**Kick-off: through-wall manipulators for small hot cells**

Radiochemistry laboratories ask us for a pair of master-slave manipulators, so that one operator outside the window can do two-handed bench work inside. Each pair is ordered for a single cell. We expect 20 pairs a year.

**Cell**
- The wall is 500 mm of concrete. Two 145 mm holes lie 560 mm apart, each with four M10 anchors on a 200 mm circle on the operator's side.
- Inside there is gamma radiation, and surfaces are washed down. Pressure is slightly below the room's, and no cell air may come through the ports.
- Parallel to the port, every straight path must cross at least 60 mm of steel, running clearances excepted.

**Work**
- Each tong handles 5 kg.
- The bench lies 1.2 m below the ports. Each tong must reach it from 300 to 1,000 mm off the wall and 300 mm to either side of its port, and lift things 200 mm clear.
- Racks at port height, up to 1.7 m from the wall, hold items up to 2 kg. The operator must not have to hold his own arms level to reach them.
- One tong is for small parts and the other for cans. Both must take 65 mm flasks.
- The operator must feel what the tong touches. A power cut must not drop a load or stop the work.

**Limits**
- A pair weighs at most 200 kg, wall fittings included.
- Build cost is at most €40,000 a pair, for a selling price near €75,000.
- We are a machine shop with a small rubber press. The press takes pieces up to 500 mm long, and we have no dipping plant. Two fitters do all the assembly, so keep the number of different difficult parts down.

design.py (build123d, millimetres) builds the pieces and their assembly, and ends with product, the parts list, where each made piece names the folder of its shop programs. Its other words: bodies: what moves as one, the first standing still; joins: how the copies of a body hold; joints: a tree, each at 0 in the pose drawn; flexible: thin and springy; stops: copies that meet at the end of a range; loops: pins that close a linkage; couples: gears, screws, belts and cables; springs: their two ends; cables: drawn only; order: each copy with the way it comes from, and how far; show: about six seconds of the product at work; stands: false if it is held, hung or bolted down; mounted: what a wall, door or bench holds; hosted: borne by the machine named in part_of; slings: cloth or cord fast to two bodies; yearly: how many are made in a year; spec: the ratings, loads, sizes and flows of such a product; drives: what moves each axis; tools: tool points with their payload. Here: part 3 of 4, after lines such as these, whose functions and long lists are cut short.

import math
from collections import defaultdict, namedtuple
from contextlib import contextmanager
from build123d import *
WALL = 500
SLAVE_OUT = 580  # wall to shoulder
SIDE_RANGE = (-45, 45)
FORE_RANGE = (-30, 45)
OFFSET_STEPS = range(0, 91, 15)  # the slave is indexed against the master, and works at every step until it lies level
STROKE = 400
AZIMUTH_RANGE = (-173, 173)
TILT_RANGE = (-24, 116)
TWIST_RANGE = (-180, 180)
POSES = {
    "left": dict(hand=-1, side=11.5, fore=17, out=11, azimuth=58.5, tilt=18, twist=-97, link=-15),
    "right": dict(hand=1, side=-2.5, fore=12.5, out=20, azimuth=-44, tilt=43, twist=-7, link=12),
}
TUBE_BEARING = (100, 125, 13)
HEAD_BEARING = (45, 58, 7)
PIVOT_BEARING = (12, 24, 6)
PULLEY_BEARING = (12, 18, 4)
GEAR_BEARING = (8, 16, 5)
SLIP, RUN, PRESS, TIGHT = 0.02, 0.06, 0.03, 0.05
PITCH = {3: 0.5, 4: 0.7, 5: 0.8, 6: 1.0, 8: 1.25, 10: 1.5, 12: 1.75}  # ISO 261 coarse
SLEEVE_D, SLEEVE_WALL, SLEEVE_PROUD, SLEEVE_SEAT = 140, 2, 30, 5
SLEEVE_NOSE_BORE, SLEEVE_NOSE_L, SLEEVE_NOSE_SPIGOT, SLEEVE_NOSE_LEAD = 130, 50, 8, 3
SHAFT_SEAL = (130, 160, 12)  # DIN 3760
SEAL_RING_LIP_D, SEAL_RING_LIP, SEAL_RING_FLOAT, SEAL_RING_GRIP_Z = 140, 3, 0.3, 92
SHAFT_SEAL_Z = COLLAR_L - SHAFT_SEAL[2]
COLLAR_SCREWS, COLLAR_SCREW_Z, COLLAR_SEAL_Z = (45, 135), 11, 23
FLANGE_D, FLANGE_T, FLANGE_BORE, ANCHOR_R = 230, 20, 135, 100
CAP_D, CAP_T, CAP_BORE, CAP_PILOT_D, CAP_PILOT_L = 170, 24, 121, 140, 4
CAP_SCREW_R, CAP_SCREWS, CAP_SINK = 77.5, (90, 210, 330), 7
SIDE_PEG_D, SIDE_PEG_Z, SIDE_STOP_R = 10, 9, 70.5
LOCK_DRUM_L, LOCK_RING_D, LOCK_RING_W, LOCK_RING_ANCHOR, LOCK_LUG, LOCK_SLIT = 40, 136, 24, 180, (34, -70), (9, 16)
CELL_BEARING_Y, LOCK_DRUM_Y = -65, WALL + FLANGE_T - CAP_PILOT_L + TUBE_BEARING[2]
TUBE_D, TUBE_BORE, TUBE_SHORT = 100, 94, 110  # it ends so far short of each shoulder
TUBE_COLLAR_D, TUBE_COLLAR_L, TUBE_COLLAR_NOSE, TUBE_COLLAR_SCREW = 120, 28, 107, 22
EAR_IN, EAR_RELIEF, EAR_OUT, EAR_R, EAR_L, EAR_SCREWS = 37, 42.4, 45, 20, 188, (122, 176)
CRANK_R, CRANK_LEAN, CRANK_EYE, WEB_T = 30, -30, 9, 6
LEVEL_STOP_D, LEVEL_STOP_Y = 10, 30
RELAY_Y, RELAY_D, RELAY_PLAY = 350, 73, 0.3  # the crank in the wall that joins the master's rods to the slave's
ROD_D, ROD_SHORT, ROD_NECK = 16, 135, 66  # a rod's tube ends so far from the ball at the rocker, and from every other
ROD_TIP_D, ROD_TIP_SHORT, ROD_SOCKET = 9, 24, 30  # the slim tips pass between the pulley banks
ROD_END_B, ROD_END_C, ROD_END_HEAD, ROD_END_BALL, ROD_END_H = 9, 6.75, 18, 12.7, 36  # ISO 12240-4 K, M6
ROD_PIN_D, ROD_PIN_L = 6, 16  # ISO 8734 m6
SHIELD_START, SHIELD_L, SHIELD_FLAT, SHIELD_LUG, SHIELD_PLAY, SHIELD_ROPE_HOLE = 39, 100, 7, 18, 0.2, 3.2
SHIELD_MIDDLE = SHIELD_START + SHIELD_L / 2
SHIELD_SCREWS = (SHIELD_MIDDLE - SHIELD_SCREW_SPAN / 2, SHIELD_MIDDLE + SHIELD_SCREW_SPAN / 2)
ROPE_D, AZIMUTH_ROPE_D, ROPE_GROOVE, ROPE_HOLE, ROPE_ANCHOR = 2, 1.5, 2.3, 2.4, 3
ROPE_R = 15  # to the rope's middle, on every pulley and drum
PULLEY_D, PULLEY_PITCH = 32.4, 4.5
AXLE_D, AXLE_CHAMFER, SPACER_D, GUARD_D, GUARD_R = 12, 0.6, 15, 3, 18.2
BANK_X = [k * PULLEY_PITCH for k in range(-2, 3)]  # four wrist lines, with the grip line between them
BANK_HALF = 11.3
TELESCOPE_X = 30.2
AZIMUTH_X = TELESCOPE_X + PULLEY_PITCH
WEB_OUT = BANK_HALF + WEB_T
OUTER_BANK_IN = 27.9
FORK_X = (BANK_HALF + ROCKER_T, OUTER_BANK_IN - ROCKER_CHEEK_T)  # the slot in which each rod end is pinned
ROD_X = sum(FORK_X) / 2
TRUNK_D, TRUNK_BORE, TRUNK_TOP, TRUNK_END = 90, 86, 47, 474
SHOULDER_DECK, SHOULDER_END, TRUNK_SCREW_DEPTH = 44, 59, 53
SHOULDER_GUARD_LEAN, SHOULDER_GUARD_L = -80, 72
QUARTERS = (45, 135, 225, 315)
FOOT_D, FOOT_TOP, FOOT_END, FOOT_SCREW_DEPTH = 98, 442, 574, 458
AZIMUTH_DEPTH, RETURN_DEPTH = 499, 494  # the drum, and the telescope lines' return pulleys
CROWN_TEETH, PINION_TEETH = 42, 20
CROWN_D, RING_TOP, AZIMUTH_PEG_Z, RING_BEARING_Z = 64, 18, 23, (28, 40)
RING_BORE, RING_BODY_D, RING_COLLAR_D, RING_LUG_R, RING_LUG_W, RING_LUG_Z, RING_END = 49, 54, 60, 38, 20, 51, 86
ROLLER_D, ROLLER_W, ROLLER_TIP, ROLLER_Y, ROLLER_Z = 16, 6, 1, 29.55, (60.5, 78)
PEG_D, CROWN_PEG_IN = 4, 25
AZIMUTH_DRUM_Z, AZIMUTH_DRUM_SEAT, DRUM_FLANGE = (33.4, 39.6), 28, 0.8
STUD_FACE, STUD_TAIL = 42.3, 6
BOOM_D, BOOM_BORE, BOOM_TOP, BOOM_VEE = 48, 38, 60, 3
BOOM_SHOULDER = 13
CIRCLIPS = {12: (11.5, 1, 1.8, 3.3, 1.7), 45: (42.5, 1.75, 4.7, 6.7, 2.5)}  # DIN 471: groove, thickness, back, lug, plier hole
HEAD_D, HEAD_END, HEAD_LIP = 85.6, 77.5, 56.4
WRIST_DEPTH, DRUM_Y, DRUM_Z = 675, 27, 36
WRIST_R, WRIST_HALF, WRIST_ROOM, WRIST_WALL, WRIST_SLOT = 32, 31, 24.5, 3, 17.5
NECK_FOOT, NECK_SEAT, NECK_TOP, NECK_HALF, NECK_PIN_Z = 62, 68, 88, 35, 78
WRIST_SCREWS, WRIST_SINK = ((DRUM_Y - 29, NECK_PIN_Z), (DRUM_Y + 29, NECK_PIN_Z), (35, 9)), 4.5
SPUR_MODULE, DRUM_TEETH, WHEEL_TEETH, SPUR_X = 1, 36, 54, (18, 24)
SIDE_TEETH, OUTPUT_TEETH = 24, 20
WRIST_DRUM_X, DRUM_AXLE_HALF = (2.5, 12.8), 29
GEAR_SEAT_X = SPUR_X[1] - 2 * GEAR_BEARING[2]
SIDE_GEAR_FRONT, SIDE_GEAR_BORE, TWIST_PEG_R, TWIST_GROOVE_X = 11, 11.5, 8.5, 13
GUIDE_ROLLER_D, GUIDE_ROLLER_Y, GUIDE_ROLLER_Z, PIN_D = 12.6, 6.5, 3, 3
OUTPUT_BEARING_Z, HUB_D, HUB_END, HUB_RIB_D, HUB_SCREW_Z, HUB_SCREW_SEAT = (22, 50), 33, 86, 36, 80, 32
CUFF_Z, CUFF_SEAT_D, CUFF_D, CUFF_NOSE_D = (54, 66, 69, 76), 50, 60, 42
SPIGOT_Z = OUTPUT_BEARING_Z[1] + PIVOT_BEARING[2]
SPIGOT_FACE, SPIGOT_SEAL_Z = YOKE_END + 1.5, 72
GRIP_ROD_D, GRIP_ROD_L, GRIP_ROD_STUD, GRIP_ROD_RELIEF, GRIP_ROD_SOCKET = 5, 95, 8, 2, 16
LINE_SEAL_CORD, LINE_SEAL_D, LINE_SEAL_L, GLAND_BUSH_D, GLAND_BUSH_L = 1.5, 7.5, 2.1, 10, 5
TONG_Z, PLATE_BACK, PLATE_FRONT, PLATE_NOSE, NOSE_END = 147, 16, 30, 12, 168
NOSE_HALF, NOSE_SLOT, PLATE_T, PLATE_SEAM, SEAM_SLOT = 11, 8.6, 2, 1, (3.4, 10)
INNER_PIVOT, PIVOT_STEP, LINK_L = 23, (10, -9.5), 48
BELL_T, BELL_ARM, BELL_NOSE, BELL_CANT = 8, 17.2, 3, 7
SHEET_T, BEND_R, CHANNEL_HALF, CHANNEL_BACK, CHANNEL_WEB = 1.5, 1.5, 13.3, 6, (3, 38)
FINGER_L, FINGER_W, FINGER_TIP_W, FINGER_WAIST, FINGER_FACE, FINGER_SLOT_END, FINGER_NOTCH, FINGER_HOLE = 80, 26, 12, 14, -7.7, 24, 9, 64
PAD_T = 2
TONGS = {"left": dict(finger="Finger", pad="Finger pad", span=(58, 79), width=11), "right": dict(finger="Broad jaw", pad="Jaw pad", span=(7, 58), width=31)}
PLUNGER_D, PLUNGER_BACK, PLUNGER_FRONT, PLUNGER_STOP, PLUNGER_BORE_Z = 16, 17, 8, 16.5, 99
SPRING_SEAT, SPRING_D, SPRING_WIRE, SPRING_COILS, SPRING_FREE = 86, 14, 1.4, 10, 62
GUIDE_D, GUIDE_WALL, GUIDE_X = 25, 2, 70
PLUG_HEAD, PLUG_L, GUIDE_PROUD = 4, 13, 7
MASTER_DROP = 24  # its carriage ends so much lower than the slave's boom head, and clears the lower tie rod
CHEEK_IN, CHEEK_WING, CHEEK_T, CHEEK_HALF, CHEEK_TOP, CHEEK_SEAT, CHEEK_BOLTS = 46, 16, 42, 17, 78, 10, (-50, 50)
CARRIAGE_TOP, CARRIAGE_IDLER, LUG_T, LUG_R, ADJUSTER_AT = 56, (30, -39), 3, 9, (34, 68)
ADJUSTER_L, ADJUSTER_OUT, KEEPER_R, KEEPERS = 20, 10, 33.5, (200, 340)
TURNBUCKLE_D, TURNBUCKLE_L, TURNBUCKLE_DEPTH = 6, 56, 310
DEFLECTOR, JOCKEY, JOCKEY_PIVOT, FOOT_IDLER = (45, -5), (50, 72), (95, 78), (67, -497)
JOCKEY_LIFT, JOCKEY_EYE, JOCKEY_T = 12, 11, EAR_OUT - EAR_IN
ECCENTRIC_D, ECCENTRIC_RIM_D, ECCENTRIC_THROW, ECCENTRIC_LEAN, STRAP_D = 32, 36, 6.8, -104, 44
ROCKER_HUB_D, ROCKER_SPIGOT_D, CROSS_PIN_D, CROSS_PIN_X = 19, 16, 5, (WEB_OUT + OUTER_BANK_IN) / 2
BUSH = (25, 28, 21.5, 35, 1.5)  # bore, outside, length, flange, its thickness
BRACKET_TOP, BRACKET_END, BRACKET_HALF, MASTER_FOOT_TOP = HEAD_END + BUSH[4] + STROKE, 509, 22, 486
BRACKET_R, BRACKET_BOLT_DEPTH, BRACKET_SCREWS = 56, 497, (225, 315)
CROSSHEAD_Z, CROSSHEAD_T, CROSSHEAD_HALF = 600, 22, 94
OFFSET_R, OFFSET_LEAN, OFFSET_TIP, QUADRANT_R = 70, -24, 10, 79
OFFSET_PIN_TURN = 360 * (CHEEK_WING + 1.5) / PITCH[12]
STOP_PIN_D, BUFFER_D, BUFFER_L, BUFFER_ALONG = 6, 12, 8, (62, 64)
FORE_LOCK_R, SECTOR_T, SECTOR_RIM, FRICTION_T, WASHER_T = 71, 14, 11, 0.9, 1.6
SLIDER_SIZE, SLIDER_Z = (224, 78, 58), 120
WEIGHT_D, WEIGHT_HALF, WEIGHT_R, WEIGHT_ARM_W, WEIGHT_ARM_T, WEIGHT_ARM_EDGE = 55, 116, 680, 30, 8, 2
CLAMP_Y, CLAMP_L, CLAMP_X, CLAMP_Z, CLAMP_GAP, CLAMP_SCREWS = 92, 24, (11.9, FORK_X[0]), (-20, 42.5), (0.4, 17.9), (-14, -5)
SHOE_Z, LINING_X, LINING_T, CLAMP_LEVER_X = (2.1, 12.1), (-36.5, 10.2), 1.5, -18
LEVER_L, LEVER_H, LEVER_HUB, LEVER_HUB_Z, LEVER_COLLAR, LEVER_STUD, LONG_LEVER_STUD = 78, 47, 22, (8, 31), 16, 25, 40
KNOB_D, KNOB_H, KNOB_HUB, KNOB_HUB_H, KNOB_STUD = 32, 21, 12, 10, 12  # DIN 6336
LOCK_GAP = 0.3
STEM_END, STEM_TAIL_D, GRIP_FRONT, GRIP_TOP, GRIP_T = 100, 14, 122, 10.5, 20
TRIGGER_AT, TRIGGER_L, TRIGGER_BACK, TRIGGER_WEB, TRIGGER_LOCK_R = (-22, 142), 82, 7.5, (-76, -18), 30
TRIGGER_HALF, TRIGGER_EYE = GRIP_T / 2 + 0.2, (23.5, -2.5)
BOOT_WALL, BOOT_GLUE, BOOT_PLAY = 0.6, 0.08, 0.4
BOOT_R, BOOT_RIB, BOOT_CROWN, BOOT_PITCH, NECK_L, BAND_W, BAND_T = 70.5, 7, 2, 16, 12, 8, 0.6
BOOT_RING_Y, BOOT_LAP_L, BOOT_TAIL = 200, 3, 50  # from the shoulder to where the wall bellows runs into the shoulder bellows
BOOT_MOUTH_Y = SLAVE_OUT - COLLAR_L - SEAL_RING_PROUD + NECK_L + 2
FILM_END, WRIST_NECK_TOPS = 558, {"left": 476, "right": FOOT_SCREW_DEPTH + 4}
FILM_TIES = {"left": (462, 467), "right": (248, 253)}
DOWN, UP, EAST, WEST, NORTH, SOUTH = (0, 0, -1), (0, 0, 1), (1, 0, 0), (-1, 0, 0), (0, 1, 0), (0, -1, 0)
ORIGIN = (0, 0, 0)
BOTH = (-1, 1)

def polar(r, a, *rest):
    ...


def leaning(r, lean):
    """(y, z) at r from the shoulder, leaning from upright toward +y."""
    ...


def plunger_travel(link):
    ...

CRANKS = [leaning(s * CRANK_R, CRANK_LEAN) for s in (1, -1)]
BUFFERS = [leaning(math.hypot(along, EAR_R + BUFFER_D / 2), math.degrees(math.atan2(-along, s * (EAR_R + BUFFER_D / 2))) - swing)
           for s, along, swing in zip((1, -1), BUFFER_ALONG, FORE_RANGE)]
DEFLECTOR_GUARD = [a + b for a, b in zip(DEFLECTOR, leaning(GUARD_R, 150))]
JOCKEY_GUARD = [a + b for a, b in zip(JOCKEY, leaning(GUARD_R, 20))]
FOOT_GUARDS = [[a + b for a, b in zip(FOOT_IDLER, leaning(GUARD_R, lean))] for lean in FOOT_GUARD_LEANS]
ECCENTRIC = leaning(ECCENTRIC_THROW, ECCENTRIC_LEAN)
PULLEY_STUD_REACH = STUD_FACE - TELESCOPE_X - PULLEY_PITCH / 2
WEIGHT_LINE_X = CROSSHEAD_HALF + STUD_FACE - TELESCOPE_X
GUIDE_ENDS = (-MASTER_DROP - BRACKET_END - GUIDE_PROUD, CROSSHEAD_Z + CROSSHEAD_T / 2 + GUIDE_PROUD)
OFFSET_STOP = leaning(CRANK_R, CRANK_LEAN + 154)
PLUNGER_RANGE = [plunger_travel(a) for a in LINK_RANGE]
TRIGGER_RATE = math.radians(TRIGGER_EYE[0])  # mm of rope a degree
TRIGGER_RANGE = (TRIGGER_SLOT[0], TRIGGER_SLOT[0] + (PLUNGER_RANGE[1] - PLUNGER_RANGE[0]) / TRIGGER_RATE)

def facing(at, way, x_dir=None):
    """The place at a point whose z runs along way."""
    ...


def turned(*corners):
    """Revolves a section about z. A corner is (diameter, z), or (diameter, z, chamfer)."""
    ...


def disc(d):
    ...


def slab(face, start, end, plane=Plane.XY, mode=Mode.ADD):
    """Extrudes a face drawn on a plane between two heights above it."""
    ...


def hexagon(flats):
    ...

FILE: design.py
def make_star_knob():
    with BuildPart() as knob:
        turned((0, -KNOB_STUD), (6, -KNOB_STUD, 0.6), (6, 0), (KNOB_HUB, 0), (KNOB_HUB, KNOB_HUB_H), (0, KNOB_HUB_H))
        with BuildSketch(Plane.XY.offset(KNOB_HUB_H)) as star:
            Circle(KNOB_D / 2)
            with PolarLocations(KNOB_D * 0.56, 7):
                Circle(KNOB_D * 0.15, mode=Mode.SUBTRACT)
            fillet(star.vertices(), KNOB_D * 0.06)
        extrude(amount=KNOB_H - KNOB_HUB_H)
    return knob.part


def make_clamping_lever(stud):
    seat, top = LEVER_HUB_Z
    with BuildPart() as lever:
        for x, z, width, height in ((0, top - 9, 14, 11), (0.3 * LEVER_L, top - 4, 12, 9), (0.65 * LEVER_L, LEVER_H - 9, 14, 10), (LEVER_L, LEVER_H - 4.5, 15, 9)):
            with BuildSketch(Plane((x, 0, z), x_dir=NORTH, z_dir=EAST)):
                Ellipse(width / 2, height / 2)
        loft()
        fillet(lever.edges().group_by(Axis.X)[-1], 2)
        turned((0, -stud), (8, -stud, 0.8), (8, 0), (LEVER_COLLAR, 0, 0.5), (LEVER_COLLAR, seat), (LEVER_HUB, seat), (LEVER_HUB - 2.5, top, 1), (0, top))
    return lever.part


def make_turnbuckle():
    barrel, end = TURNBUCKLE_L / 2 - 12, TURNBUCKLE_L / 2
    with BuildPart() as buckle:
        turned((0, -end), (3, -end), (3, -barrel), (TURNBUCKLE_D, -barrel, 1), (TURNBUCKLE_D, barrel, 1), (3, barrel), (3, end), (0, end))
        Hole(AZIMUTH_ROPE_D / 2)
    return buckle.part


def make_rope_adjuster():
    with BuildPart() as screw:
        slab(hexagon(8), 0, 3)
        slab(disc(5), -ADJUSTER_L, 0)
        Hole(ROPE_HOLE / 2)
    return screw.part


def make_guide_bush():
    bore, d, length, flange, lip = BUSH
    with BuildPart() as liner:
        turned((bore + 0.1, -lip), (flange, -lip), (flange, 0), (d + TIGHT, 0), (d + TIGHT, length - lip, 0.5), (bore + 0.1, length - lip))
    return liner.part


def make_tube_plug():
    """Its ribs are drawn as the tube has bent them back."""
    bore = GUIDE_D - 2 * GUIDE_WALL + PRESS
    core = bore - 2.4
    fins = [corner for z in (-11.2, -8.4, -5.6, -2.8) for corner in ((core, z), (bore, z), (bore, z + 0.9), (core, z + 0.9))]
    with BuildPart() as plug:
        turned((0, 0), (core - 3.2, 0), (core - 3.2, -PLUG_L), (core, -PLUG_L), *fins, (core, 0), (GUIDE_D, 0), (GUIDE_D, PLUG_HEAD, 1), (0, PLUG_HEAD))
    return plug.part


def make_ring(bore, d, width):
    with BuildPart() as ring:
        turned((bore, 0), (d, 0), (d, width), (bore, width))
    return ring.part


def make_shaft_seal():
    """Its lip is drawn as the seal ring has opened it."""
    bore, d, width = SHAFT_SEAL
    with BuildPart() as seal:
        turned((bore - 0.3, 2), (bore + 3, 0), (bore + 9, 0), (bore + 9, width - 3), (d - 6, width - 3), (d - 6, 0), (d + 0.3, 0, 0.6), (d + 0.3, width), (bore + 1, width), (bore + 3, width / 2))
    return seal.part


def make_wire_ring(bore, wire):
    with BuildPart() as ring:
        Torus((bore + wire) / 2, wire / 2)
    return ring.part


def make_circlip(shaft):
    groove, thickness, back, lug, eye = CIRCLIPS[shaft]
    r = groove / 2
    with BuildPart() as clip:
        with BuildSketch():
            with Locations((0, 0.2 * back)):
                Circle(r + 0.8 * back)
            Rectangle(5.5 * eye, r + lug, align=(Align.CENTER, Align.MAX))
            Circle(r + lug, mode=Mode.INTERSECT)
            Circle(r, mode=Mode.SUBTRACT)
            Rectangle(1.5 * eye, 2 * r, align=(Align.CENTER, Align.MAX), mode=Mode.SUBTRACT)
            with Locations([(s * 1.7 * eye, -math.sqrt((r + 0.55 * lug) ** 2 - (1.7 * eye) ** 2)) for s in BOTH]):
                Circle(eye / 2, mode=Mode.SUBTRACT)
        extrude(amount=thickness)
    return clip.part


def make_band_clamp(seat_d, width):
    r = (seat_d - PRESS) / 2 + BOOT_WALL
    with BuildPart() as band:
        Cylinder(r + BAND_T, width)
        with Locations((0, r + 0.5)):
            Box(10, 3, width)  # the buckle with its screw
        Hole(r)
    return band.part


# ---------------------------------------------------------------- putting it together

PLACES, BODIES = defaultdict(list), defaultdict(list, wall=[])
JOINS, JOINTS, STOPS, LOOPS, COUPLES, SPRINGS, SLINGS, CABLES, TOOLS, MOUNTED, ORDER = ([] for _ in range(11))
BENCHES = [ORDER]
ON_END = Rot(180, 0, 0)
FLAT = Rot(90, 0, 0)


def point(place, *spot):
    return tuple((place * Pos(*spot)).position)


def heading(place, way):
    return tuple((place * Pos(way)).position - place.position)


def copy_of(piece, place, body, **joins):
    PLACES[piece].append(place)
    name = f"{piece}-{len(PLACES[piece])}"
    BODIES[body].append(name)
    JOINS.extend([name, other, kind] for kind, other in joins.items() if other)
    return name


def bring(names, place, way, travel):
    BENCHES[-1].append({"put": names, "from": heading(place, way), "travel": travel})


def fit(piece, place, body, way=UP, travel=60, **joins):
    """Adds a copy and its step of the order. It comes from way, in its own coordinates."""
    name = copy_of(piece, place, body, **joins)
    bring([name], place, way, travel)
    return name

def draw_on(piece, place, body, how, **joins):
    """Adds a boot, band or wire that is worked on by hand."""
    name = copy_of(piece, place, body, **joins)
    BENCHES[-1].append({"put": [name], "in_place": how})
    return name


def fit_bearing(kind, place, inner_body, outer_body, way=UP, travel=60, shaft=None, housing=None):
    """A ring is pressed where its shaft or housing is named, and else slips into place between shoulders."""
    rings = [copy_of(f"{kind} bearing inner ring", place, inner_body, press=shaft), copy_of(f"{kind} bearing outer ring", place, outer_body, press=housing)]
    bring(rings, place, way, travel)
    return rings


@contextmanager
def aside(name, place=None, way=UP, travel=60):
    """Builds a group on the bench, and brings it in if a place is given."""
    BENCHES.append([])
    yield
    ORDER.append({"group": name, "steps": BENCHES.pop()})
    if place is not None:
        bring(["@" + name], place, way, travel)


def fit_pulley(frame, spot, body, way, travel):
    place = frame * facing(spot, EAST)
    with aside(f"pulley {len(PLACES['Pulley']) + 1}", frame, way, travel):
        pulley = fit("Pulley", place, body)
        fit("Pulley bearing", place, body, travel=10, press=pulley)


def fit_circlips(shaft, place, half, body, ways=(UP, DOWN)):
    for way in ways:
        fit("Circlip 12", place * facing(ORIGIN, way, EAST) * Pos(0, 0, half + 0.15), body, travel=10, snap=shaft)


def joint(name, kind, on, moves, place, axis, limits=None, drawn=0, **words):
    """limits and the drawn value count from the joint's own zero."""
    if limits:
        words["range"] = [v - drawn for v in limits]
    JOINTS.append({"name": name, "type": kind, "on": on, "moves": moves, "at": point(place, ORIGIN), "axis": heading(place, axis), **words})


def stop(name, at, *between):
    STOPS.append({"joint": name, "at": at, "between": between})


def lock_screw(name, piece, place, on, work, d=8):
    """A lever or knob, drawn just clear of its seat at place."""
    place, turn = place * Pos(0, 0, LOCK_GAP), 360 * LOCK_GAP / PITCH[d]
    screw = fit(piece, place, name)
    joint(name, "screw", on, name, place, DOWN, (0, turn), pitch=PITCH[d])
    stop(name, turn, screw, work)
    return screw


class Arm:
    """The frames and bodies of a master or a slave arm, from its shoulder to its hand."""

    def __init__(self, unit, role, shoulder):
        self.pose = pose = POSES[unit]
        self.name, self.is_master = f"{unit} {role}", role == "master"
        self.shoulder = shoulder
        self.pivot = shoulder * Rot(-pose["fore"], 0, 0)
        self.trunk = self.pivot * Pos(0, 0, -MASTER_DROP * self.is_master)
        self.head = self.trunk * Pos(0, 0, -pose["out"])
        self.boom = self.head * Rot(0, 0, pose["azimuth"])
        self.wrist = self.boom * Pos(0, -DRUM_Y, -WRIST_DEPTH)
        self.yoke = self.wrist * Rot(-pose["tilt"], 0, 0) * ON_END
        self.hand = self.yoke * Rot(0, 0, -pose["twist"])
        self.foot = self.trunk * Pos(0, 0, -AZIMUTH_DEPTH) * Rot(0, 0, 180 * self.is_master) * ON_END

    def __call__(self, part):
        return f"{self.name} {part}"

    def mesh(self, hand_side, hand_gear, rope_side, rope_gear, ratio, idles=False, **words):
        """A pair of gears. In the master the hand drives the ropes, in the slave the ropes drive the tong."""
        if self.is_master or idles:
            COUPLES.append({"follows": rope_side, "drive": hand_side, "ratio": ratio, "between": [rope_gear, hand_gear], **words})
        else:
            COUPLES.append({"follows": hand_side, "drive": rope_side, "ratio": 1 / ratio, "between": [hand_gear, rope_gear], **words})


def build_foot(arm):
    """The foot with its azimuth ring, rollers, crown gear and drum."""
    trunk, turning, azimuth = arm("trunk"), arm("ring"), arm.pose["azimuth"]
    frame, ratio = arm.foot * Rot(0, 0, -azimuth), CROWN_TEETH / PINION_TEETH
    inward = lambda a, z: arm.foot * facing(polar(FOOT_D / 2, a, z), polar(-1, a, 0))
    arm.foot_copy = foot = fit("Master foot" if arm.is_master else "Slave foot", arm.foot, trunk)
    for z, way in zip(RING_BEARING_Z, (DOWN, UP)):
        fit_bearing("Azimuth", arm.foot * Pos(0, 0, z), turning, trunk, way, 110, housing=foot)
    with aside(arm("ring with rollers"), frame, UP, 80):
        ring = fit("Azimuth ring", frame, turning)
        for s in BOTH:
            for z in ROLLER_Z:
                place = frame * facing((0, s * ROLLER_Y, z), EAST, (0, s, 0))
                fit("Vee roller", place, turning, EAST, 20)
                fit("Dowel 4x20", place * Pos(0, 0, -RING_LUG_W / 2), turning, press=ring)
    crown = fit("Crown gear", frame, turning, DOWN, 110)
    peg = fit("Dowel 4x16", frame * facing((0, CROWN_PEG_IN, AZIMUTH_PEG_Z), NORTH), turning, DOWN, 22, press=crown)
    JOINS.append([peg, ring, "press"])
    post = fit("Dowel 4x16", inward(270, AZIMUTH_PEG_Z), trunk, DOWN, 22, press=foot)
    drum_frame = arm.foot * facing(ORIGIN, NORTH, UP) * Rot(0, 0, azimuth * ratio)
    with aside(arm("azimuth drum with bearings"), arm.foot, DOWN, 90):
        drum = fit("Azimuth drum", drum_frame, arm("azimuth drum"))
        for k in range(2):
            fit("Pulley bearing", drum_frame * Pos(0, 0, AZIMUTH_DRUM_SEAT + PULLEY_BEARING[2] / 2 + k * PULLEY_PITCH), arm("azimuth drum"), press=drum)
    fit("Drum stud", arm.foot * facing((0, STUD_FACE, 0), SOUTH), trunk, DOWN, press=foot)
    if not arm.is_master:
        for s in BOTH:
            fit_pulley(arm.foot, (s * TELESCOPE_X, 0, RETURN_DEPTH - AZIMUTH_DEPTH), trunk, DOWN, 90)
            place = arm.foot * facing((s * STUD_FACE, 0, RETURN_DEPTH - AZIMUTH_DEPTH), (-s, 0, 0))
            fit_circlips(fit("Pulley stud", place, trunk, DOWN, press=foot), place, PULLEY_STUD_REACH + PULLEY_PITCH, trunk, [UP])
        arm.out_stop = [fit("Dowel 4x16", inward(a, HEAD_END + STROKE + PEG_D / 2 - AZIMUTH_DEPTH), trunk, DOWN, 22, press=foot) for a in (90, 270)][0]
    joint(arm("azimuth"), "hinge", trunk, turning, frame * Pos(0, 0, RING_BEARING_Z[1]), DOWN, AZIMUTH_RANGE, azimuth, holds_by="hand")  # the hand holds the slave's axes through the lines
    joint(arm("azimuth drum"), "hinge", trunk, arm("azimuth drum"), drum_frame * Pos(0, 0, AZIMUTH_DRUM_Z[0]), UP)
    arm.mesh(arm("azimuth"), crown, arm("azimuth drum"), drum, ratio)
    for limit in AZIMUTH_RANGE:
        stop(arm("azimuth"), limit - azimuth, peg, post)


def build_differential(arm):
    """The yoke with its three bevel gears. Gives the side gears."""
    body, twist, ratio = arm("yoke"), arm.pose["twist"], OUTPUT_TEETH / SIDE_TEETH
    yoke = fit("Wrist yoke", arm.yoke, body)
    for s in BOTH:
        place = arm.yoke * facing((0, s * GUIDE_ROLLER_Y, GUIDE_ROLLER_Z), EAST, (0, s, 0))
        fit("Guide roller", place, body, EAST, 20)
        fit("Dowel 3x20", place * Pos(0, 0, -10), body, press=yoke)
        peg = fit("Dowel 3x10", arm.yoke * facing((s * (TWIST_GROOVE_X - 0.3), 0, -TWIST_PEG_R), (-s, 0, 0)), body, DOWN, press=yoke)
    arm.output = fit("Output gear", arm.hand, arm("hand"))
    fit_bearing("Pivot", arm.yoke * Pos(0, 0, OUTPUT_BEARING_Z[0]), body, arm("hand"), travel=80, housing=arm.output)
    fit("Bearing spacer", arm.hand, arm("hand"), travel=80)
    fit_bearing("Pivot", arm.yoke * Pos(0, 0, OUTPUT_BEARING_Z[1]), body, arm("hand"), housing=arm.output)
    fit("Circlip 12", arm.yoke * Pos(0, 0, SPIGOT_Z + 0.05), body, snap=yoke)
    gears = {}
    for s in BOTH:
        name = arm("left side gear" if s < 0 else "right side gear")
        axis = arm.yoke * facing(ORIGIN, (s, 0, 0), UP)
        trunnion = fit("Trunnion", axis, body, press=yoke)
        gears[s] = fit("Side gear", axis * Rot(0, 0, twist * ratio), name)
        for k in range(2):
            fit_bearing("Side gear", axis * Pos(0, 0, GEAR_SEAT_X + k * GEAR_BEARING[2]), body, name, shaft=trunnion, housing=gears[s])
        fit("Shim ring", axis * Pos(0, 0, SPUR_X[1]), body)
        fit_bearing("Trunnion", axis * Pos(0, 0, WRIST_ROOM), body, arm("boom"), shaft=trunnion)
        joint(name, "hinge", body, name, axis * Pos(0, 0, SPUR_X[0]), UP)
        arm.mesh(arm("twist"), arm.output, name, gears[s], ratio, idles=s < 0)
    joint(arm("twist"), "hinge", body, arm("hand"), arm.yoke * Pos(0, 0, sum(OUTPUT_BEARING_Z) / 2), DOWN, TWIST_RANGE, twist, holds_by="hand")
    for limit in TWIST_RANGE:
        stop(arm("twist"), limit - twist, gears[1], peg)
    return gears


def build_boom(arm):
    """The wrist is laid into its left half, and the right half closes it on the boom."""
    body, pose, ratio = arm("boom"), arm.pose, WHEEL_TEETH / DRUM_TEETH
    mesh = math.degrees(math.atan2(DRUM_Y, -DRUM_Z))
    joint(arm("telescope"), "slide", arm("ring"), body, arm.foot * Pos(0, 0, sum(ROLLER_Z) / 2), UP, (0, STROKE), pose["out"])  # balanced by the sliding weight
    joint(arm("tilt"), "hinge", body, arm("yoke"), arm.wrist, WEST, TILT_RANGE, pose["tilt"], holds_by="hand")
    with aside(arm("differential")):
        gears = build_differential(arm)
    left = fit("Wrist housing left", arm.wrist, body)
    spindle, spindle_place = arm("drum axle"), arm.wrist * facing((0, DRUM_Y, DRUM_Z), EAST)
    fit("Drum axle", spindle_place, spindle)
    joint(spindle, "hinge", body, spindle, spindle_place, UP)
    for s in BOTH:
        name = arm("left drum" if s < 0 else "right drum")
        wheel = s * pose["twist"] * OUTPUT_TEETH / SIDE_TEETH - pose["tilt"]
        place = arm.wrist * Pos(0, DRUM_Y, DRUM_Z) * Rot(mesh + 180 + 180 / DRUM_TEETH - ratio * (wheel - mesh), 0, 0) * facing(ORIGIN, (s, 0, 0), DOWN)
        with aside(name + " with bearings", arm.wrist, EAST):
            drum = fit("Wrist drum", place, name)
            for z, way in ((WRIST_DRUM_X[0] + PULLEY_BEARING[2] / 2, DOWN), (WRIST_ROOM - PULLEY_PITCH / 2, UP)):
                fit("Pulley bearing", place * Pos(0, 0, z), name, way, 10, press=drum)
        if s < 0:
            fit_pulley(arm.wrist, (0, DRUM_Y, DRUM_Z), spindle, EAST, 60)
            bring(["@" + arm("differential")], arm.wrist, EAST, 80)
        joint(name, "hinge", spindle, name, place * Pos(0, 0, WRIST_ROOM / 2), UP)
        arm.mesh(name.replace("drum", "side gear"), gears[s], name, drum, -ratio, idles=s < 0)
    COUPLES.append({"follows": spindle, "drive": arm("tilt"), "ratio": ratio, "between": [drum, gears[1]], "planet": True})
    arm.boom_copy = boom = fit("Boom", arm.boom * Pos(0, 0, -BOOM_TOP) * ON_END, body, EAST)
    right = fit("Wrist housing right", arm.wrist, body, EAST)
    for spot in WRIST_SCREWS:
        fit("Cap screw M4x35", arm.wrist * facing((WRIST_HALF - WRIST_SINK, *spot), EAST), body)
    for s, half in zip(BOTH, (left, right)):
        pin = fit("Dowel 4x12", arm.wrist * facing((s * BOOM_BORE / 2, DRUM_Y, NECK_PIN_Z), (s, 0, 0)), body, press=half)
        JOINS.append([pin, boom, "press"])
    for limit in TILT_RANGE:
        stop(arm("tilt"), limit - pose["tilt"], arm.output, left)


def build_lower_arm(arm):
    """Foot, boom and the head's bearing. Gives that bearing's outer ring."""
    build_foot(arm)
    with aside(arm("boom with wrist"), arm.trunk, DOWN, 600):
        build_boom(arm)
    top = arm.boom * Pos(0, 0, -BOOM_TOP - BOOM_SHOULDER)
    outer = fit_bearing("Head", top, arm("boom"), arm("head"))[1]
    fit("Circlip 45", top * Pos(0, 0, HEAD_BEARING[2] + 0.05), arm("boom"), snap=arm.boom_copy)
    joint(arm("head"), "slide", arm("trunk"), arm("head"), top, DOWN)
    LOOPS.append({"between": [arm("head"), arm("boom")], "at": point(top, 0, 0, HEAD_BEARING[2] / 2), "axis": heading(top, UP)})
    return outer


def fit_ears(arm, tube_body):
    """Both ears of a shoulder, slid on its shaft with their bearings. Gives their copies and places."""
    ears = []
    for s in BOTH:
        place = arm.shoulder * Rot(180 * arm.is_master, 0, 0) * Rot(0, 90 - 90 * s, 0)
        with aside(arm(f"ear {s}"), place, EAST, 100):
            ear = fit("Pivot ear", place, tube_body)
            fit_bearing("Pivot", place * facing((EAR_IN, 0, 0), EAST), arm("trunk"), tube_body, DOWN, housing=ear)
        ears.append((ear, place))
    return ears


def screw_ears(ears, tube_body):
    for _, place in ears:
        for y in EAR_SCREWS:
            fit("Button screw M8x12", place * facing(((TUBE_D - SLIP) / 2, y, 0), EAST), tube_body, travel=100)


def along_tube(tube, y, way):
    """The place on the tube's axis whose z runs along it, with y up."""
    return tube * facing((0, y, 0), way, WEST if way == NORTH else EAST)


def build_port(unit, port, tube, master, slave):
    """Sleeve, flange and collar in the wall, and the connection tube with its bearings, its shield and the master's shoulder. Gives the seal ring, and the cheeks, guide tubes and slave's pin places."""
    body, side = f"{unit} tube", POSES[unit]["side"]
    outside, inside = port * facing((0, WALL, 0), NORTH, WEST), port * facing(ORIGIN, SOUTH, EAST)
    along = lambda y, way: along_tube(tube, y, way)
    sleeve = fit("Wall sleeve", port * facing((0, SLEEVE_NOSE_L - SLEEVE_PROUD, 0), NORTH), "wall")
    fit("Sleeve nose", port * facing((0, -SLEEVE_PROUD, 0), NORTH), "wall", DOWN, weld=sleeve)  # TIG all round, before the sleeve is set in the wall
    flange = fit("Wall flange", outside, "wall", weld=sleeve)  # a TIG fillet all round
    MOUNTED.extend([flange, *(fit("Wall anchor screw", outside * Pos(polar(ANCHOR_R, a, FLANGE_T)), "wall", travel=80) for a in QUARTERS)])  # into anchors in the wall
    with aside(f"{unit} collar with seal", inside):
        wall_collar = fit("Wall collar", inside, "wall")
        fit("Collar O-ring", inside * Pos(0, 0, COLLAR_SEAL_Z), "wall", DOWN, snap=wall_collar)
        with aside(f"{unit} seal ring with O-ring", inside):
            seal_ring = fit("Seal ring", inside, body)
            fit("Seal ring O-ring", inside * Pos(0, 0, SEAL_RING_GRIP_Z), body, DOWN, snap=seal_ring)
        fit("Shaft seal", inside * Pos(0, 0, SHAFT_SEAL_Z), "wall", press=wall_collar)
    for a in COLLAR_SCREWS:
        fit("Set screw M8x16", inside * facing(polar(SLEEVE_D / 2 + 16, a, COLLAR_SCREW_Z), polar(1, a, 0)), "wall")

    def collar(place, way):
        name = fit("Tube collar", place, body, way, 1050)
        for a in (210, 330):
            fit("Set screw M5x10", place * facing(polar(TUBE_COLLAR_D / 2, a, TUBE_COLLAR_SCREW), polar(1, a, 0)), body)
        return name

    cap_place, drum_place, seat = outside * Pos(0, 0, FLANGE_T), along(LOCK_DRUM_Y, NORTH), LOCK_DRUM_Y - TUBE_BEARING[2]
    with aside(f"{unit} tube with bearings", port, NORTH, 1150):
        fit("Connection tube", along(TUBE_SHORT - SLAVE_OUT, NORTH), body)
        drum = fit("Lock drum", drum_place, body, UP, 600)
        peg = fit("Dowel 10x22", drum_place * facing((0, TUBE_BORE / 2, SIDE_PEG_Z), NORTH), body, press=drum)
        cap = fit("Bearing cap", cap_place, "wall", DOWN, 1050)
        fit_bearing("Tube", along(seat, NORTH), body, "wall", DOWN, 1050)
        fit("Bearing retainer", along(seat, SOUTH), "wall", UP, 1050)
        collar(along(seat, SOUTH), UP)
        for s in (1, -1):
            place = along(RELAY_Y + s * SHIELD_MIDDLE, SOUTH)
            fit("Shield ring", place, body, UP, 1050)
            for a in (210, 330):
                fit("Set screw M8x16", place * facing(polar((TUBE_D - SLIP) / 2 + 16, a, 0), polar(1, a, 0)), body)
        collar(along(CELL_BEARING_Y, NORTH), DOWN)
        fit_bearing("Tube", along(CELL_BEARING_Y, SOUTH), body, "wall", UP, 500)  # it floats in the wall collar
        collar(along(CELL_BEARING_Y - TUBE_BEARING[2], SOUTH), UP)
        collar(along(BOOT_RING_Y - SLAVE_OUT + TUBE_COLLAR_L / 2 + 1, SOUTH), UP)
        brake = fit("Lock ring", cap_place * Pos(0, 0, CAP_T), "wall", UP, 600)
        with aside(master("shoulder"), master.shoulder, NORTH, 1800):
            ears, *shoulder = build_master_shoulder(unit, tube, master, slave)
        screw_ears(ears, body)
        for way in (NORTH, SOUTH):
            for z in SHIELD_SCREWS:
                fit("Button screw M8x12", along(RELAY_Y, way) * facing(((TUBE_D - SLIP) / 2, 0, z), EAST), body)
    for a in CAP_SCREWS:
        fit("Cap screw M6x30", cap_place * Pos(polar(CAP_SCREW_R, a, CAP_T - CAP_SINK)), "wall")
    fit("Cap screw M6x35", cap_place * Pos(polar(CAP_SCREW_R, LOCK_RING_ANCHOR, CAP_T + LOCK_RING_W)), "wall")
    for limit in SIDE_RANGE:
        stop(f"{unit} side swing", limit - side, peg, cap)
    # The two arms share their work space: one swings right across only when the other is drawn back.
    make_way = {f"{other} {axis}": value for other in POSES if other != unit for axis, value in (("fore swing", FORE_RANGE[0] - POSES[other]["fore"]), ("offset", 0))}
    joint(f"{unit} side swing", "hinge", "wall", body, port * Pos(0, WALL / 2, 0), SOUTH, SIDE_RANGE, side, after=make_way)  # balanced by the counterweights
    lock_screw(f"{unit} side lock", "Long clamping lever", cap_place * facing((*LOCK_LUG, CAP_T + LOCK_RING_W / 2), EAST, SOUTH), "wall", brake)
    return seal_ring, *shoulder


def fit_rod(name, piece, near_tip, ends, bodies):
    """A tie rod with its tips, ends and shims. It comes along its length into the fork of the first body, and closes a loop with the second."""
    with aside(name + " with ends", ends[0], NORTH):
        rod = fit(piece, ends[0] * facing((0, ROD_SHORT if near_tip == "Rod tip" else ROD_NECK, 0), NORTH), name)
        for end, tip in zip(ends, (near_tip, "Short rod tip")):
            fit(tip, end * facing((0, ROD_TIP_SHORT, 0), NORTH), name, DOWN, weld=rod)  # a TIG fillet all round, in a length jig
        for end, body in zip(ends, bodies):
            with aside(f"{name} end on {body}", end, SOUTH):
                bring([copy_of("Rod end", end, name), copy_of("Rod end ball", end, body)], end, UP, 20)
                fit("Lock nut", end * facing((0, ROD_TIP_SHORT, 0), SOUTH, EAST), name, DOWN)
            for s in BOTH:
                fit("Rod end shim", end * facing((0, 0, s * ROD_END_B / 2), (0, 0, s)), body, travel=20)  # grease holds it on the ball until the pin is in
    joint(name, "ball", bodies[0], name, ends[0], UP)
    LOOPS.append({"between": [name, bodies[1]], "type": "ball", "at": point(ends[1], ORIGIN), "axis": heading(ends[1], UP)})


def pin_rod(end, body, *fork):
    """A dowel in double shear, pressed in flush with the fork's outside."""
    pin = fit("Dowel 6x16", end * Pos(0, 0, OUTER_BANK_IN - ROD_X - ROD_PIN_L), body, travel=30)
    JOINS.extend([pin, plate, "press"] for plate in fork)


def build_tie_rods(unit, tube, master, slave, fork):
    """Two rods on the right run from the rocker to the relay crank, and two on the left from there to the slave. Gives the places of the slave's pins."""
    # All four are set to length in a jig, and pass through the tube with the master's shoulder and both shield blocks.
    relay, fixed, fore = f"{unit} relay", f"{unit} tube", master.pose["fore"]
    frame = tube * Pos(0, RELAY_Y, 0) * Rot(-fore, 0, 0)

    def rod_ends(s, *frames):
        """For the upper and the lower rod on the side s, the places of both ends: z points outward, and y along the rod."""
        return {level: [at * Pos(s * ROD_X, *crank) * Rot(fore, 0, 0) * facing(ORIGIN, (s, 0, 0), (0, 0, s * turn)) for at, turn in zip(frames, (1, -1))]
                for level, crank in zip(("upper", "lower"), CRANKS)}

    first, second = rod_ends(1, master.pivot, frame), rod_ends(-1, frame, slave.pivot)
    for level, ends in first.items():
        fit_rod(f"{unit} {level} rod", "Tie rod", "Rod tip", ends, (master("rocker"), relay))
        pin_rod(ends[0], master("rocker"), *fork)
    crank = fit("Relay crank", abreast(frame, 0), relay, WEST, 80)
    joint(relay, "hinge", fixed, relay, frame, WEST)
    for level, ends in second.items():
        pin_rod(first[level][1], relay, crank)
        fit_rod(f"{unit} {level} slave rod", "Slave tie rod", "Short rod tip", ends, (relay, slave("trunk")))
        pin_rod(ends[0], relay, crank)
    shaft = fit("Slave shaft", abreast(frame, 0), relay, travel=90)
    for way, side in ((NORTH, "near"), (SOUTH, "far")):
        place = along_tube(tube, RELAY_Y, way)
        with aside(f"{unit} {side} shield block with bearing", place, EAST):
            block = fit("Shield block", place * Pos(SHIELD_PLAY, 0, 0), fixed)
            fit_bearing("Pivot", place * facing((EAR_IN, 0, 0), EAST), relay, fixed, DOWN, housing=block)
    fit_circlips(shaft, abreast(frame, 0), EAR_IN + PIVOT_BEARING[2], relay)
    return [ends[1] for ends in second.values()]


def fit_outer_pulleys(frame, s, body, spot=(0, 0), travel=60):
    for x in (TELESCOPE_X, AZIMUTH_X):
        fit_pulley(frame, (s * x, *spot), body, (s, 0, 0), travel)


def abreast(frame, x, *spot):
    """The place at x for what is drawn in the plane of the fore swing; its z runs along the shoulder axis."""
    return frame * Plane.YZ.offset(x).location * Pos(*(spot or (0, 0)))


def cross_pin(d, length, place, body, hub, shaft, angle=0):
    """A dowel through a hub and its shaft, which runs along z."""
    pin = fit(f"Dowel {d}x{length}", place * facing(polar(-length / 2, angle, 0), polar(1, angle, 0)), body, travel=length + 4, press=hub)
    JOINS.append([pin, shaft, "press"])


def build_jockey(unit, arm):
    """Nine pulleys on an axle in the strap's eye, and the two levers that guide it."""
    body, frame = f"{unit} jockey", arm.pivot
    fit("Jockey axle", abreast(frame, 0, *JOCKEY), body, DOWN)
    for x in BANK_X:
        fit_pulley(frame, (x, *JOCKEY), body, EAST, 80)
    fit("Middle spacer", abreast(frame, BANK_HALF, *JOCKEY), body)
    fit("Short spacer", abreast(frame, -OUTER_BANK_IN, *JOCKEY), body, DOWN)
    for s in BOTH:
        fit_outer_pulleys(frame, s, body, JOCKEY)
    levers = [fit("Jockey lever", abreast(frame, x), body, way) for x, way in ((-EAR_OUT, DOWN), (EAR_IN, UP))]
    shaft = fit("Deflector shaft", abreast(frame, 0, *JOCKEY_PIVOT), body, travel=120)
    for s, lever in zip(BOTH, levers):
        cross_pin(PEG_D, 20, abreast(frame, s * (EAR_IN + JOCKEY_T / 2), *JOCKEY_PIVOT), body, lever, shaft)
    fit("Jockey rope guard", abreast(frame, 0, *JOCKEY_GUARD), body, travel=100, glue=levers[1])
    joint(body, "hinge", arm("trunk"), body, abreast(frame, CHEEK_IN, *JOCKEY_PIVOT), DOWN)
    joint(f"{unit} strap", "hinge", arm("rocker"), f"{unit} strap", abreast(frame, WEB_T / 2 - WEB_OUT, *ECCENTRIC), UP)
    LOOPS.append({"between": [f"{unit} strap", body], "at": point(frame, WEB_T / 2 - WEB_OUT, *JOCKEY), "axis": heading(frame, EAST)})


def fit_deflector(arm):
    """Nine pulleys that lead the lines from the shoulder up to the jockey. Their shaft stands in the left cheek."""
    body, frame = arm("trunk"), arm.pivot
    fit("Deflector shaft", abreast(frame, 0, *DEFLECTOR), body)
    fit("Master rope guard", abreast(frame, 0, *DEFLECTOR_GUARD), body)
    for piece, start, bank in (("End spacer", -CHEEK_IN, (-AZIMUTH_X, -TELESCOPE_X)), ("Middle spacer", -OUTER_BANK_IN, BANK_X),
                               ("Middle spacer", BANK_HALF, (TELESCOPE_X, AZIMUTH_X)), ("End spacer", EAR_IN, ())):
        fit(piece, abreast(frame, start, *DEFLECTOR), body, travel=120)
        for x in bank:
            fit_pulley(frame, (x, *DEFLECTOR), body, EAST, 120)


def build_master_shoulder(unit, tube_frame, arm, slave):
    """The shaft with its nine pulleys, rocker, tie rods, jockey, ears, cheeks, guide tubes and weight arms. Gives the ears, the cheeks, the guide tubes and the places of the slave's rod pins."""
    trunk, linked, tube, frame, fore = arm("trunk"), arm("rocker"), f"{unit} tube", arm.pivot, arm.pose["fore"]
    outward = lambda s, x, *spot: frame * facing((s * x, *(spot or (0, 0))), (s, 0, 0))
    joint(f"{unit} fore swing", "hinge", tube, trunk, frame, WEST, FORE_RANGE, fore, after={f"{unit} offset": 0})  # balanced by the counterweights
    shaft = fit("Master shaft", abreast(frame, 0), linked)
    for x in BANK_X:
        fit_pulley(frame, (x, 0, 0), linked, EAST, 150)
    with aside(arm("rocker with hub"), frame, EAST, 130):
        rocker = fit("Rocker", abreast(frame, BANK_HALF), linked)
        hub = fit("Rocker hub", abreast(frame, 0), linked, weld=rocker)  # TIG, flush round the spigot's end
        plate = fit("Rocker cheek", abreast(frame, FORK_X[1]), linked, weld=hub)  # TIG in the weld chamfer at the hub's other end, dressed flush
    cross_pin(CROSS_PIN_D, 18, abreast(frame, CROSS_PIN_X), linked, hub, shaft, 270 - ECCENTRIC_LEAN)
    with aside(arm("eccentric with strap"), frame, WEST, 130):
        sheave = fit("Eccentric", frame * facing((0, *ECCENTRIC), WEST, (0, *ECCENTRIC)), linked)
        fit("Eccentric strap", abreast(frame, -WEB_OUT, *ECCENTRIC) * Rot(0, 0, crossing(ECCENTRIC, JOCKEY, 0) - 90), f"{unit} strap")
    cross_pin(CROSS_PIN_D, 18, abreast(frame, -CROSS_PIN_X), linked, sheave, shaft, 270 - ECCENTRIC_LEAN)
    pin_place = outward(1, 0, *leaning(OFFSET_R, OFFSET_LEAN))
    pin = copy_of("Offset pin", pin_place, f"{unit} offset pin")
    joint(f"{unit} offset pin", "screw", trunk, f"{unit} offset pin", pin_place * Pos(0, 0, CHEEK_IN + CHEEK_WING / 2), UP, (0, OFFSET_PIN_TURN), pitch=PITCH[12], comes_out=True)
    # With the pin drawn, master and slave are each in balance, and a hand on a weight arm indexes the slave.
    joint(f"{unit} offset", "hinge", trunk, linked, outward(1, CHEEK_IN), DOWN, (OFFSET_STEPS[0], OFFSET_STEPS[-1]), holds_by=[pin, rocker],
          after={f"{unit} offset pin": OFFSET_PIN_TURN, f"{unit} fore swing": -fore})
    rod_pins = build_tie_rods(unit, tube_frame, arm, slave, (rocker, plate))
    for s in BOTH:
        fit_outer_pulleys(frame, s, linked, travel=110)
    build_jockey(unit, arm)
    ears = fit_ears(arm, tube)
    clamp_place = arm.shoulder * Pos(0, -CLAMP_Y, 0) * FLAT
    with aside(f"{unit} rope lock", clamp_place, NORTH, 100):
        jaw = fit("Rope clamp", clamp_place, tube)
        fit("Clamp lining", clamp_place * facing((0, CLAMP_GAP[1], 0), SOUTH, EAST), tube, NORTH, glue=jaw)
        with aside(f"{unit} shoe with lining", clamp_place):
            shoe = fit("Clamp shoe", clamp_place, tube)
            fit("Clamp lining", clamp_place * facing((0, SHOE_Z[1], 0), NORTH, EAST), tube, glue=shoe)
        fit("Shoe return ring", clamp_place * facing((CLAMP_LEVER_X, ROPE_R, 0), NORTH, UP), tube, EAST)
        fit("Long clamping lever", clamp_place * facing((CLAMP_LEVER_X, CLAMP_Z[1], 0), NORTH, UP), tube)
    for z in CLAMP_SCREWS:
        fit("Button screw M4x16", clamp_place * facing((-EAR_OUT, z, 0), WEST), tube)
    for s in BOTH:
        fit("Cheek spacer", outward(s, EAR_IN + PIVOT_BEARING[2]), trunk, travel=100)
    on_ear = lambda x: arm.shoulder * facing((-x, -FORE_LOCK_R, 0), WEST, (0, -1, 1))
    fit("Friction washer", on_ear(EAR_OUT), tube)
    cheeks, guides = [], {}
    for s, (ear, _) in zip(BOTH, ears):
        with aside(arm(f"cheek {s}"), frame, (s, 0, 0), 130):
            cheeks.append(fit("Left cheek" if s < 0 else "Right cheek", frame * Pos(s * CHEEK_IN, 0, 0), trunk))
            guides[s] = fit("Guide tube", frame * Pos(s * GUIDE_X, 0, 0), trunk, UP, 650)
            for z in CHEEK_BOLTS:
                fit("Cap screw M6x40", outward(s, CHEEK_IN + CHEEK_T, 0, z), trunk)
            if s > 0:
                stop(f"{unit} offset", OFFSET_STEPS[0], rocker, fit("Dowel 6x50", outward(1, CHEEK_IN + CHEEK_WING - 50, *OFFSET_STOP), trunk, DOWN, press=cheeks[-1]))
            for spot, limit in zip(BUFFERS, FORE_RANGE):
                place = outward(s, CHEEK_IN - BUFFER_L, *spot)
                buffer = fit("Rubber buffer", place, trunk, DOWN, glue=fit("Dowel 6x24", place, trunk, DOWN, press=cheeks[-1]))
                if s < 0:
                    stop(f"{unit} fore swing", limit - fore, buffer, ear)
        if s < 0:
            fit_deflector(arm)
    bring([pin], pin_place, UP, 70)
    lock_screw(f"{unit} fore lock", "Clamping lever", on_ear(CHEEK_IN + SECTOR_T + WASHER_T), tube, fit("Washer M8", on_ear(CHEEK_IN + SECTOR_T), tube))
    for s in BOTH:
        middle = s * (WEIGHT_HALF + WEIGHT_ARM_T / 2)
        cross_pin(PEG_D, 24, abreast(frame, middle), linked, fit("Weight arm", abreast(frame, middle - WEIGHT_ARM_T / 2), linked, (0, 0, s)), shaft)
    return ears, cheeks, guides, rod_pins


def build_master(arm, cheeks, guides):
    trunk, head, frame, out = arm("trunk"), arm("head"), arm.trunk, arm.pose["out"]

    def bolt_guides(z):
        for s in BOTH:
            fit("Cap screw M6x45", arm.pivot * facing((s * GUIDE_X, BRACKET_HALF, z), NORTH), trunk)

    with aside(arm("lower arm"), frame, DOWN, 700):
        with aside(arm("bracket with idlers"), frame):
            bracket = fit("Foot bracket", frame * Pos(0, 0, -BRACKET_TOP), trunk)
            for x in BANK_X:
                fit_pulley(frame, (x, *FOOT_IDLER), trunk, UP, 60)
            place = frame * facing((0, *FOOT_IDLER), EAST)
            fit_circlips(fit("Foot axle", place, trunk), place, BRACKET_HALF, trunk)
            for spot in FOOT_GUARDS:
                fit("Foot rope guard", abreast(frame, 0, *spot), trunk, glue=bracket)
        with aside(arm("foot with boom"), frame, DOWN, 520):
            build_lower_arm(arm)
        for a in BRACKET_SCREWS:
            fit("Set screw M5x10", frame * facing(polar(FOOT_D / 2 + 10, a, FOOT_IDLER[1]), polar(1, a, 0)), trunk, travel=15)
        with aside(arm("carriage with idlers"), frame):
            carriage = fit("Carriage", arm.head * Pos(0, 0, -BOOM_TOP), head)
            for x in BANK_X:
                fit_pulley(arm.head, (x, *CARRIAGE_IDLER), head, UP, 60)
            place = arm.head * facing((0, *CARRIAGE_IDLER), EAST)
            fit_circlips(fit("Carriage axle", place, head), place, BANK_HALF + LUG_T, head)
            fit("Carriage rope guard", abreast(arm.head * Pos(0, 0, GUARD_R), 0, *CARRIAGE_IDLER), head, glue=carriage)
            for s in BOTH:
                fit("Guide bush", arm.head * Pos(s * GUIDE_X, 0, -HEAD_END), head, DOWN, press=carriage)
                fit("Rope adjuster", arm.head * facing((s * ADJUSTER_AT[0], ADJUSTER_AT[1], -HEAD_END - ADJUSTER_OUT), DOWN), head)  # it tightens telescope and wrist lines together
        for a in KEEPERS:
            place = arm.head * facing(polar(KEEPER_R, a, -BOOM_TOP - BOOM_SHOULDER), DOWN)
            fit("Keeper washer", place, head, travel=20)
            fit("Button screw M4x8, thread lock", place * Pos(0, 0, 1), head, travel=20)
        liner = f"Guide bush-{len(PLACES['Guide bush'])}"
    bolt_guides(-MASTER_DROP - BRACKET_BOLT_DEPTH)
    stop(arm("telescope"), -out, carriage, cheeks[0])
    stop(arm("telescope"), STROKE - out, liner, bracket)
    slider = arm.pivot * Pos(0, 0, SLIDER_Z + out)
    with aside(arm("weight with bushes"), frame, UP, 560):
        weight = fit("Sliding weight", slider, arm("weight"))
        for s in BOTH:
            for z, way in ((0, UP), (SLIDER_SIZE[2], DOWN)):
                fit("Guide bush", slider * facing((s * GUIDE_X, 0, z), way), arm("weight"), DOWN, press=weight)
    joint(arm("weight"), "slide", trunk, arm("weight"), slider * Pos(0, 0, SLIDER_SIZE[2] / 2), UP)
    COUPLES.append({"follows": arm("weight"), "drive": arm("head"), "ratio": 1, "cable": True})
    with aside(arm("crosshead with pulleys"), frame):
        crosshead = fit("Crosshead", arm.pivot * Pos(0, 0, CROSSHEAD_Z), trunk)
        for s in BOTH:
            place = arm.pivot * facing((s * CROSSHEAD_HALF, 0, CROSSHEAD_Z), (s, 0, 0))
            pin = fit("Pulley stud", place, trunk, press=crosshead)
            fit_pulley(arm.pivot, (s * WEIGHT_LINE_X, 0, CROSSHEAD_Z), trunk, (s, 0, 0), 20)
            fit_circlips(pin, place, PULLEY_STUD_REACH + PULLEY_PITCH, trunk, [UP])
    bolt_guides(CROSSHEAD_Z)
    for s in BOTH:
        for z, way in zip(GUIDE_ENDS, (DOWN, UP)):
            fit("Tube plug", arm.pivot * facing((s * GUIDE_X, 0, z), way), trunk, travel=20, press=guides[s])
    fit("Counterweight", abreast(arm.pivot, 0, 0, WEIGHT_R), arm("rocker"), NORTH)
    for s in BOTH:
        fit("Cap screw M10x30", arm.pivot * facing((s * (WEIGHT_HALF + WEIGHT_ARM_T), 0, WEIGHT_R), (s, 0, 0)), arm("rocker"))


def band(seat_d, place, body, hose):
    JOINS.append([draw_on(f"Band clamp {seat_d}", place, body, "opened"), hose, "clamp"])

def build_slave(unit, arm, seal_ring, rod_pins):
    trunk, tube, frame, title = arm("trunk"), f"{unit} tube", arm.trunk, unit.capitalize()
    out, hanging = arm.pose["out"], arm.trunk * ON_END
    mouth = arm.shoulder * facing((0, BOOT_MOUTH_Y, 0), SOUTH, EAST)
    wall_boot = fit("Wall bellows", mouth, tube, travel=420, press=seal_ring)  # press: a soft neck is stretched over its seat
    band(SHAFT_SEAL[0], mouth * Pos(0, 0, NECK_L / 2), tube, wall_boot)
    with aside(arm("shoulder"), arm.shoulder, SOUTH, 260):
        head = fit("Shoulder head", frame, trunk)
        for x in BANK_X:
            fit_pulley(frame, (x, 0, 0), trunk, UP, 60)
        shaft = fit("Slave shaft", frame * facing(ORIGIN, EAST), trunk, travel=90)
        fit("Short spacer", frame * facing((WEB_OUT, 0, 0), EAST), trunk)
        for s in BOTH:
            fit_outer_pulleys(frame, s, trunk)
        fit("Shoulder rope guard", frame * facing((0, *leaning(GUARD_R, SHOULDER_GUARD_LEAN)), EAST), trunk, travel=90, glue=head)
        ears = fit_ears(arm, tube)
        fit_circlips(shaft, frame * facing(ORIGIN, EAST), EAR_IN + PIVOT_BEARING[2], trunk)
        bar = fit("Dowel 10x90", abreast(arm.shoulder, -EAR_OUT, LEVEL_STOP_Y, 0), tube, travel=100, press=ears[0][0])  # the head's webs meet it when the slave lies level
    JOINS.append([bar, ears[1][0], "press"])
    stop(f"{unit} offset", OFFSET_STEPS[-1], head, bar)
    screw_ears(ears, tube)
    for end in rod_pins:
        pin_rod(end, trunk, head)
    joint(arm("swing"), "hinge", tube, trunk, frame, WEST)
    with aside(arm("lower arm"), frame, DOWN, 40):
        outer = build_lower_arm(arm)
        slider = fit("Boom head", arm.head * Pos(0, 0, -BOOM_TOP), arm("head"), press=outer)
        pipe = fit("Trunk tube", frame * Pos(0, 0, -TRUNK_END), trunk, travel=450)
        for a in QUARTERS:
            fit("Set screw M4x6, thread lock", frame * facing(polar(FOOT_D / 2 - 0.1, a, -FOOT_SCREW_DEPTH), polar(1, a, 0)), trunk)
    for a in QUARTERS:
        fit("Button screw M4x8, thread lock", frame * facing(polar(TRUNK_D / 2, a, -TRUNK_SCREW_DEPTH), polar(1, a, 0)), trunk)
    stop(arm("telescope"), -out, slider, head)
    stop(arm("telescope"), STROKE - out, slider, arm.out_stop)
    tong_end = build_tong(unit, arm)
    elbow = draw_on(f"{title} shoulder bellows", frame, tube, "threaded", glue=wall_boot)  # RTV silicone adhesive at every lap
    under_ties = pipe if FILM_TIES[unit][0] < FOOT_TOP else arm.foot_copy
    cover = draw_on(f"{title} arm cover", hanging, trunk, "threaded", press=under_ties, glue=elbow)
    wrist_boot = draw_on(f"{title} wrist bellows", frame * Pos(0, 0, -FILM_END) * Rot(0, 0, arm.pose["azimuth"]), arm("boom"), "threaded", glue=cover)
    JOINS.append([wrist_boot, arm.cuff, "press"])  # this neck stretches over the shut tong
    band(CUFF_SEAT_D, arm.hand * Pos(0, 0, CUFF_Z[1] - BAND_W / 2 - 0.1), arm("hand"), wrist_boot)
    for z in FILM_TIES[unit]:
        draw_on(f"{title} cover tie", hanging * Pos(0, 0, z), trunk, "tied", tie=cover)
    # The shoulder and wrist bellows are fast to two bodies, and fold or open out between them.
    SLINGS.extend([[elbow, tube, trunk], [wrist_boot, trunk, arm("hand")]])
    return tong_end


def screw_spigot(arm):
    for s in BOTH:
        fit("Button screw M4x8, thread lock", arm.hand * facing((0, s * HUB_SCREW_SEAT / 2, HUB_SCREW_Z), (0, s, 0)), arm("hand"), travel=12)


def build_tong(unit, arm):
    hand, angle = arm("hand"), arm.pose["link"]
    travel = plunger_travel(angle)
    plunger = arm.hand * Pos(0, 0, TONG_Z + travel)
    sides = {name: arm.hand * Pos(0, 0, TONG_Z) * Rot(0, 0, turn) * FLAT for name, turn in ((f"{unit} first", 0), (f"{unit} second", 180))}
    with aside(arm("cuff with seal"), arm.hand):
        arm.cuff = fit("Cuff", arm.hand, hand)  # it slips on its O-ring and stays with the boot when the tong twists
        fit("Cuff O-ring", arm.hand * Pos(0, 0, (CUFF_Z[0] + CUFF_Z[-1]) / 2), hand)
    with aside(f"{unit} tong", arm.hand, travel=80):
        shank = fit("Tong shank", arm.hand, hand)
        # TIG, with pins through the pivot holes
        plates = {name: [fit("Tong plate", side * Pos(0, 0, z), hand, way, weld=shank) for z, way in ((NOSE_HALF, UP), (-NOSE_HALF - PLATE_T, DOWN))] for name, side in sides.items()}
        fit("Spigot O-ring", arm.hand * Pos(0, 0, SPIGOT_SEAL_Z), hand, DOWN, 30)
        fit("Line seal", arm.hand * Pos(0, 0, SPIGOT_FACE + GLAND_BUSH_L + LINE_SEAL_L / 2), hand, DOWN, 20)
        fit("Gland bush", arm.hand * Pos(0, 0, SPIGOT_FACE), hand, DOWN, 20, press=shank)
        spring = fit(f"{unit.capitalize()} tong spring", arm.hand * Pos(0, 0, SPRING_SEAT), hand, travel=100)
        with aside(f"{unit} plunger with cranks", arm.hand):
            fit("Tong plunger", plunger, f"{unit} plunger")
            for name, side in sides.items():
                place = side * Pos(INNER_PIVOT, 0) * Rot(0, 0, -angle)
                with aside(name + " crank with pivot", side, EAST):
                    fit("Crank pivot", place, name + " crank", press=fit("Bell crank", place, name + " crank"))
        fit("Dowel 3x26", side * Pos(0, PLUNGER_STOP, -NOSE_HALF - PLATE_T), hand, press=shank)
        fit("Grip rod", plunger * Pos(0, 0, -PLUNGER_BACK), f"{unit} plunger", DOWN, 90)
        joint(f"{unit} plunger", "slide", hand, f"{unit} plunger", plunger, UP, PLUNGER_RANGE, travel)
        pads = []
        for name, side in sides.items():
            inner = side * Pos(INNER_PIVOT, 0)
            outer, knuckle = inner * Pos(PIVOT_STEP), inner * Pos(leaning(LINK_L, angle))
            pins = [fit("Dowel 3x26", inner * Pos(0, 0, -NOSE_HALF - PLATE_T), hand)]
            finger = fit(TONGS[unit]["finger"], knuckle, name + " finger", NORTH, 30)
            fit("Dowel 3x26", knuckle * Pos(0, 0, -FINGER_W / 2), name + " finger", press=finger)
            pads.append(fit(TONGS[unit]["pad"], knuckle * facing((FINGER_FACE, 0, 0), WEST, NORTH), name + " finger", NORTH, 40, glue=finger))
            fit("Channel link", outer * Rot(0, 0, 90 - angle) * ON_END, name + " link", NORTH, 30)
            pins.append(fit("Dowel 3x30", outer * Pos(0, 0, -15), hand))
            JOINS.extend([pin, plate, "press"] for pin in pins for plate in plates[name])
            fit("Dowel 3x30", knuckle * Pos(*PIVOT_STEP, -15), name + " finger", press=finger)
            joint(name + " crank", "hinge", hand, name + " crank", inner, DOWN)
            joint(name + " finger", "hinge", name + " crank", name + " finger", knuckle, UP)
            joint(name + " link", "hinge", hand, name + " link", outer, DOWN)
            LOOPS.append({"between": [name + " link", name + " finger"], "at": point(knuckle, PIVOT_STEP), "axis": heading(side, UP)})
            LOOPS.append({"between": [f"{unit} plunger", name + " crank"], "type": "slot", "at": point(inner, polar(-BELL_ARM, BELL_CANT - angle)), "axis": heading(side, UP), "along": heading(side, EAST)})
    screw_spigot(arm)
    SPRINGS.append({"copy": spring, "from": [hand, point(arm.hand, 0, 0, SPRING_SEAT)], "to": [f"{unit} plunger", point(plunger, 0, 0, -PLUNGER_BACK)]})
    TOOLS.append({"on": pads[-1], "at": point(knuckle, FINGER_FACE - PAD_T, sum(TONGS[unit]["span"]) / 2), "payload_kg": 5})
    stop(f"{unit} plunger", PLUNGER_RANGE[0] - travel, *pads)
    stop(f"{unit} grip", (travel - PLUNGER_RANGE[0]) / TRIGGER_RATE, *pads)
    return point(plunger, 0, 0, GRIP_ROD_SOCKET - GRIP_ROD_L - PLUNGER_BACK)


def build_handle(unit, arm):
    hand, body = arm("hand"), f"{unit} trigger"
    squeeze = TRIGGER_RANGE[0] + (PLUNGER_RANGE[1] - plunger_travel(arm.pose["link"])) / TRIGGER_RATE
    side = arm.hand * Rot(0, 0, 90) * FLAT
    lever = side * Pos(TRIGGER_AT) * Rot(0, 0, squeeze)
    eye = lever * Pos(TRIGGER_EYE) * Rot(0, 0, -squeeze)
    adjuster = eye * facing((0, AXLE_D / 2 + ADJUSTER_OUT, 0), NORTH)
    with aside(f"{unit} handle", arm.hand):
        fit("Handle stem", arm.hand, hand)
        grip = fit("Handle", side, hand, NORTH)
        fit("Button screw M4x8, thread lock", arm.hand * facing((0, GRIP_TOP, (STEM_END + GRIP_FRONT) / 2), NORTH), hand)
        trigger = fit("Trigger", lever, body, NORTH)
        fit("Dowel 4x24", lever * Pos(0, 0, -12), hand, press=grip)
        fit_circlips(fit("Trigger barrel", eye, body), eye, TRIGGER_HALF + SHEET_T, body)  # it swivels, so that the line pulls straight
        fit("Rope adjuster", adjuster, body)
        lock = lock_screw(f"{unit} grip lock", "Star knob", side * Pos(TRIGGER_AT[0], TRIGGER_AT[1] - TRIGGER_LOCK_R, TRIGGER_HALF + SHEET_T), hand, trigger, 6)
    screw_spigot(arm)
    joint(f"{unit} grip", "hinge", hand, body, lever, UP, TRIGGER_RANGE, squeeze, holds_by="hand")  # it ends where the pads meet, without the line's stretch
    COUPLES.append({"follows": f"{unit} plunger", "drive": f"{unit} grip", "ratio": -TRIGGER_RATE, "cable": True})
    stop(f"{unit} grip", TRIGGER_RANGE[0] - squeeze, trigger, lock)
    return point(adjuster, ORIGIN)


# ---------------------------------------------------------------- ropes

def over(body, frame, x, centre, start, end, r=ROPE_R):
    """A rope's way round a pulley whose axis runs along x, between two leans."""
    count = max(math.ceil(abs(end - start) / 60), 1)
    return [(body, point(frame * Pos(x, *centre), 0, *leaning(r, start + (end - start) * k / count))) for k in range(count + 1)]


def crossing(first, second, side):
    """The angle above +y from one centre to another (side 0), or of a rope that crosses between their pulleys and has the second on its right (1) or left (-1)."""
    return math.degrees(math.atan2(second[1] - first[1], second[0] - first[0]) + side * math.asin(2 * ROPE_R / math.dist(first, second)))
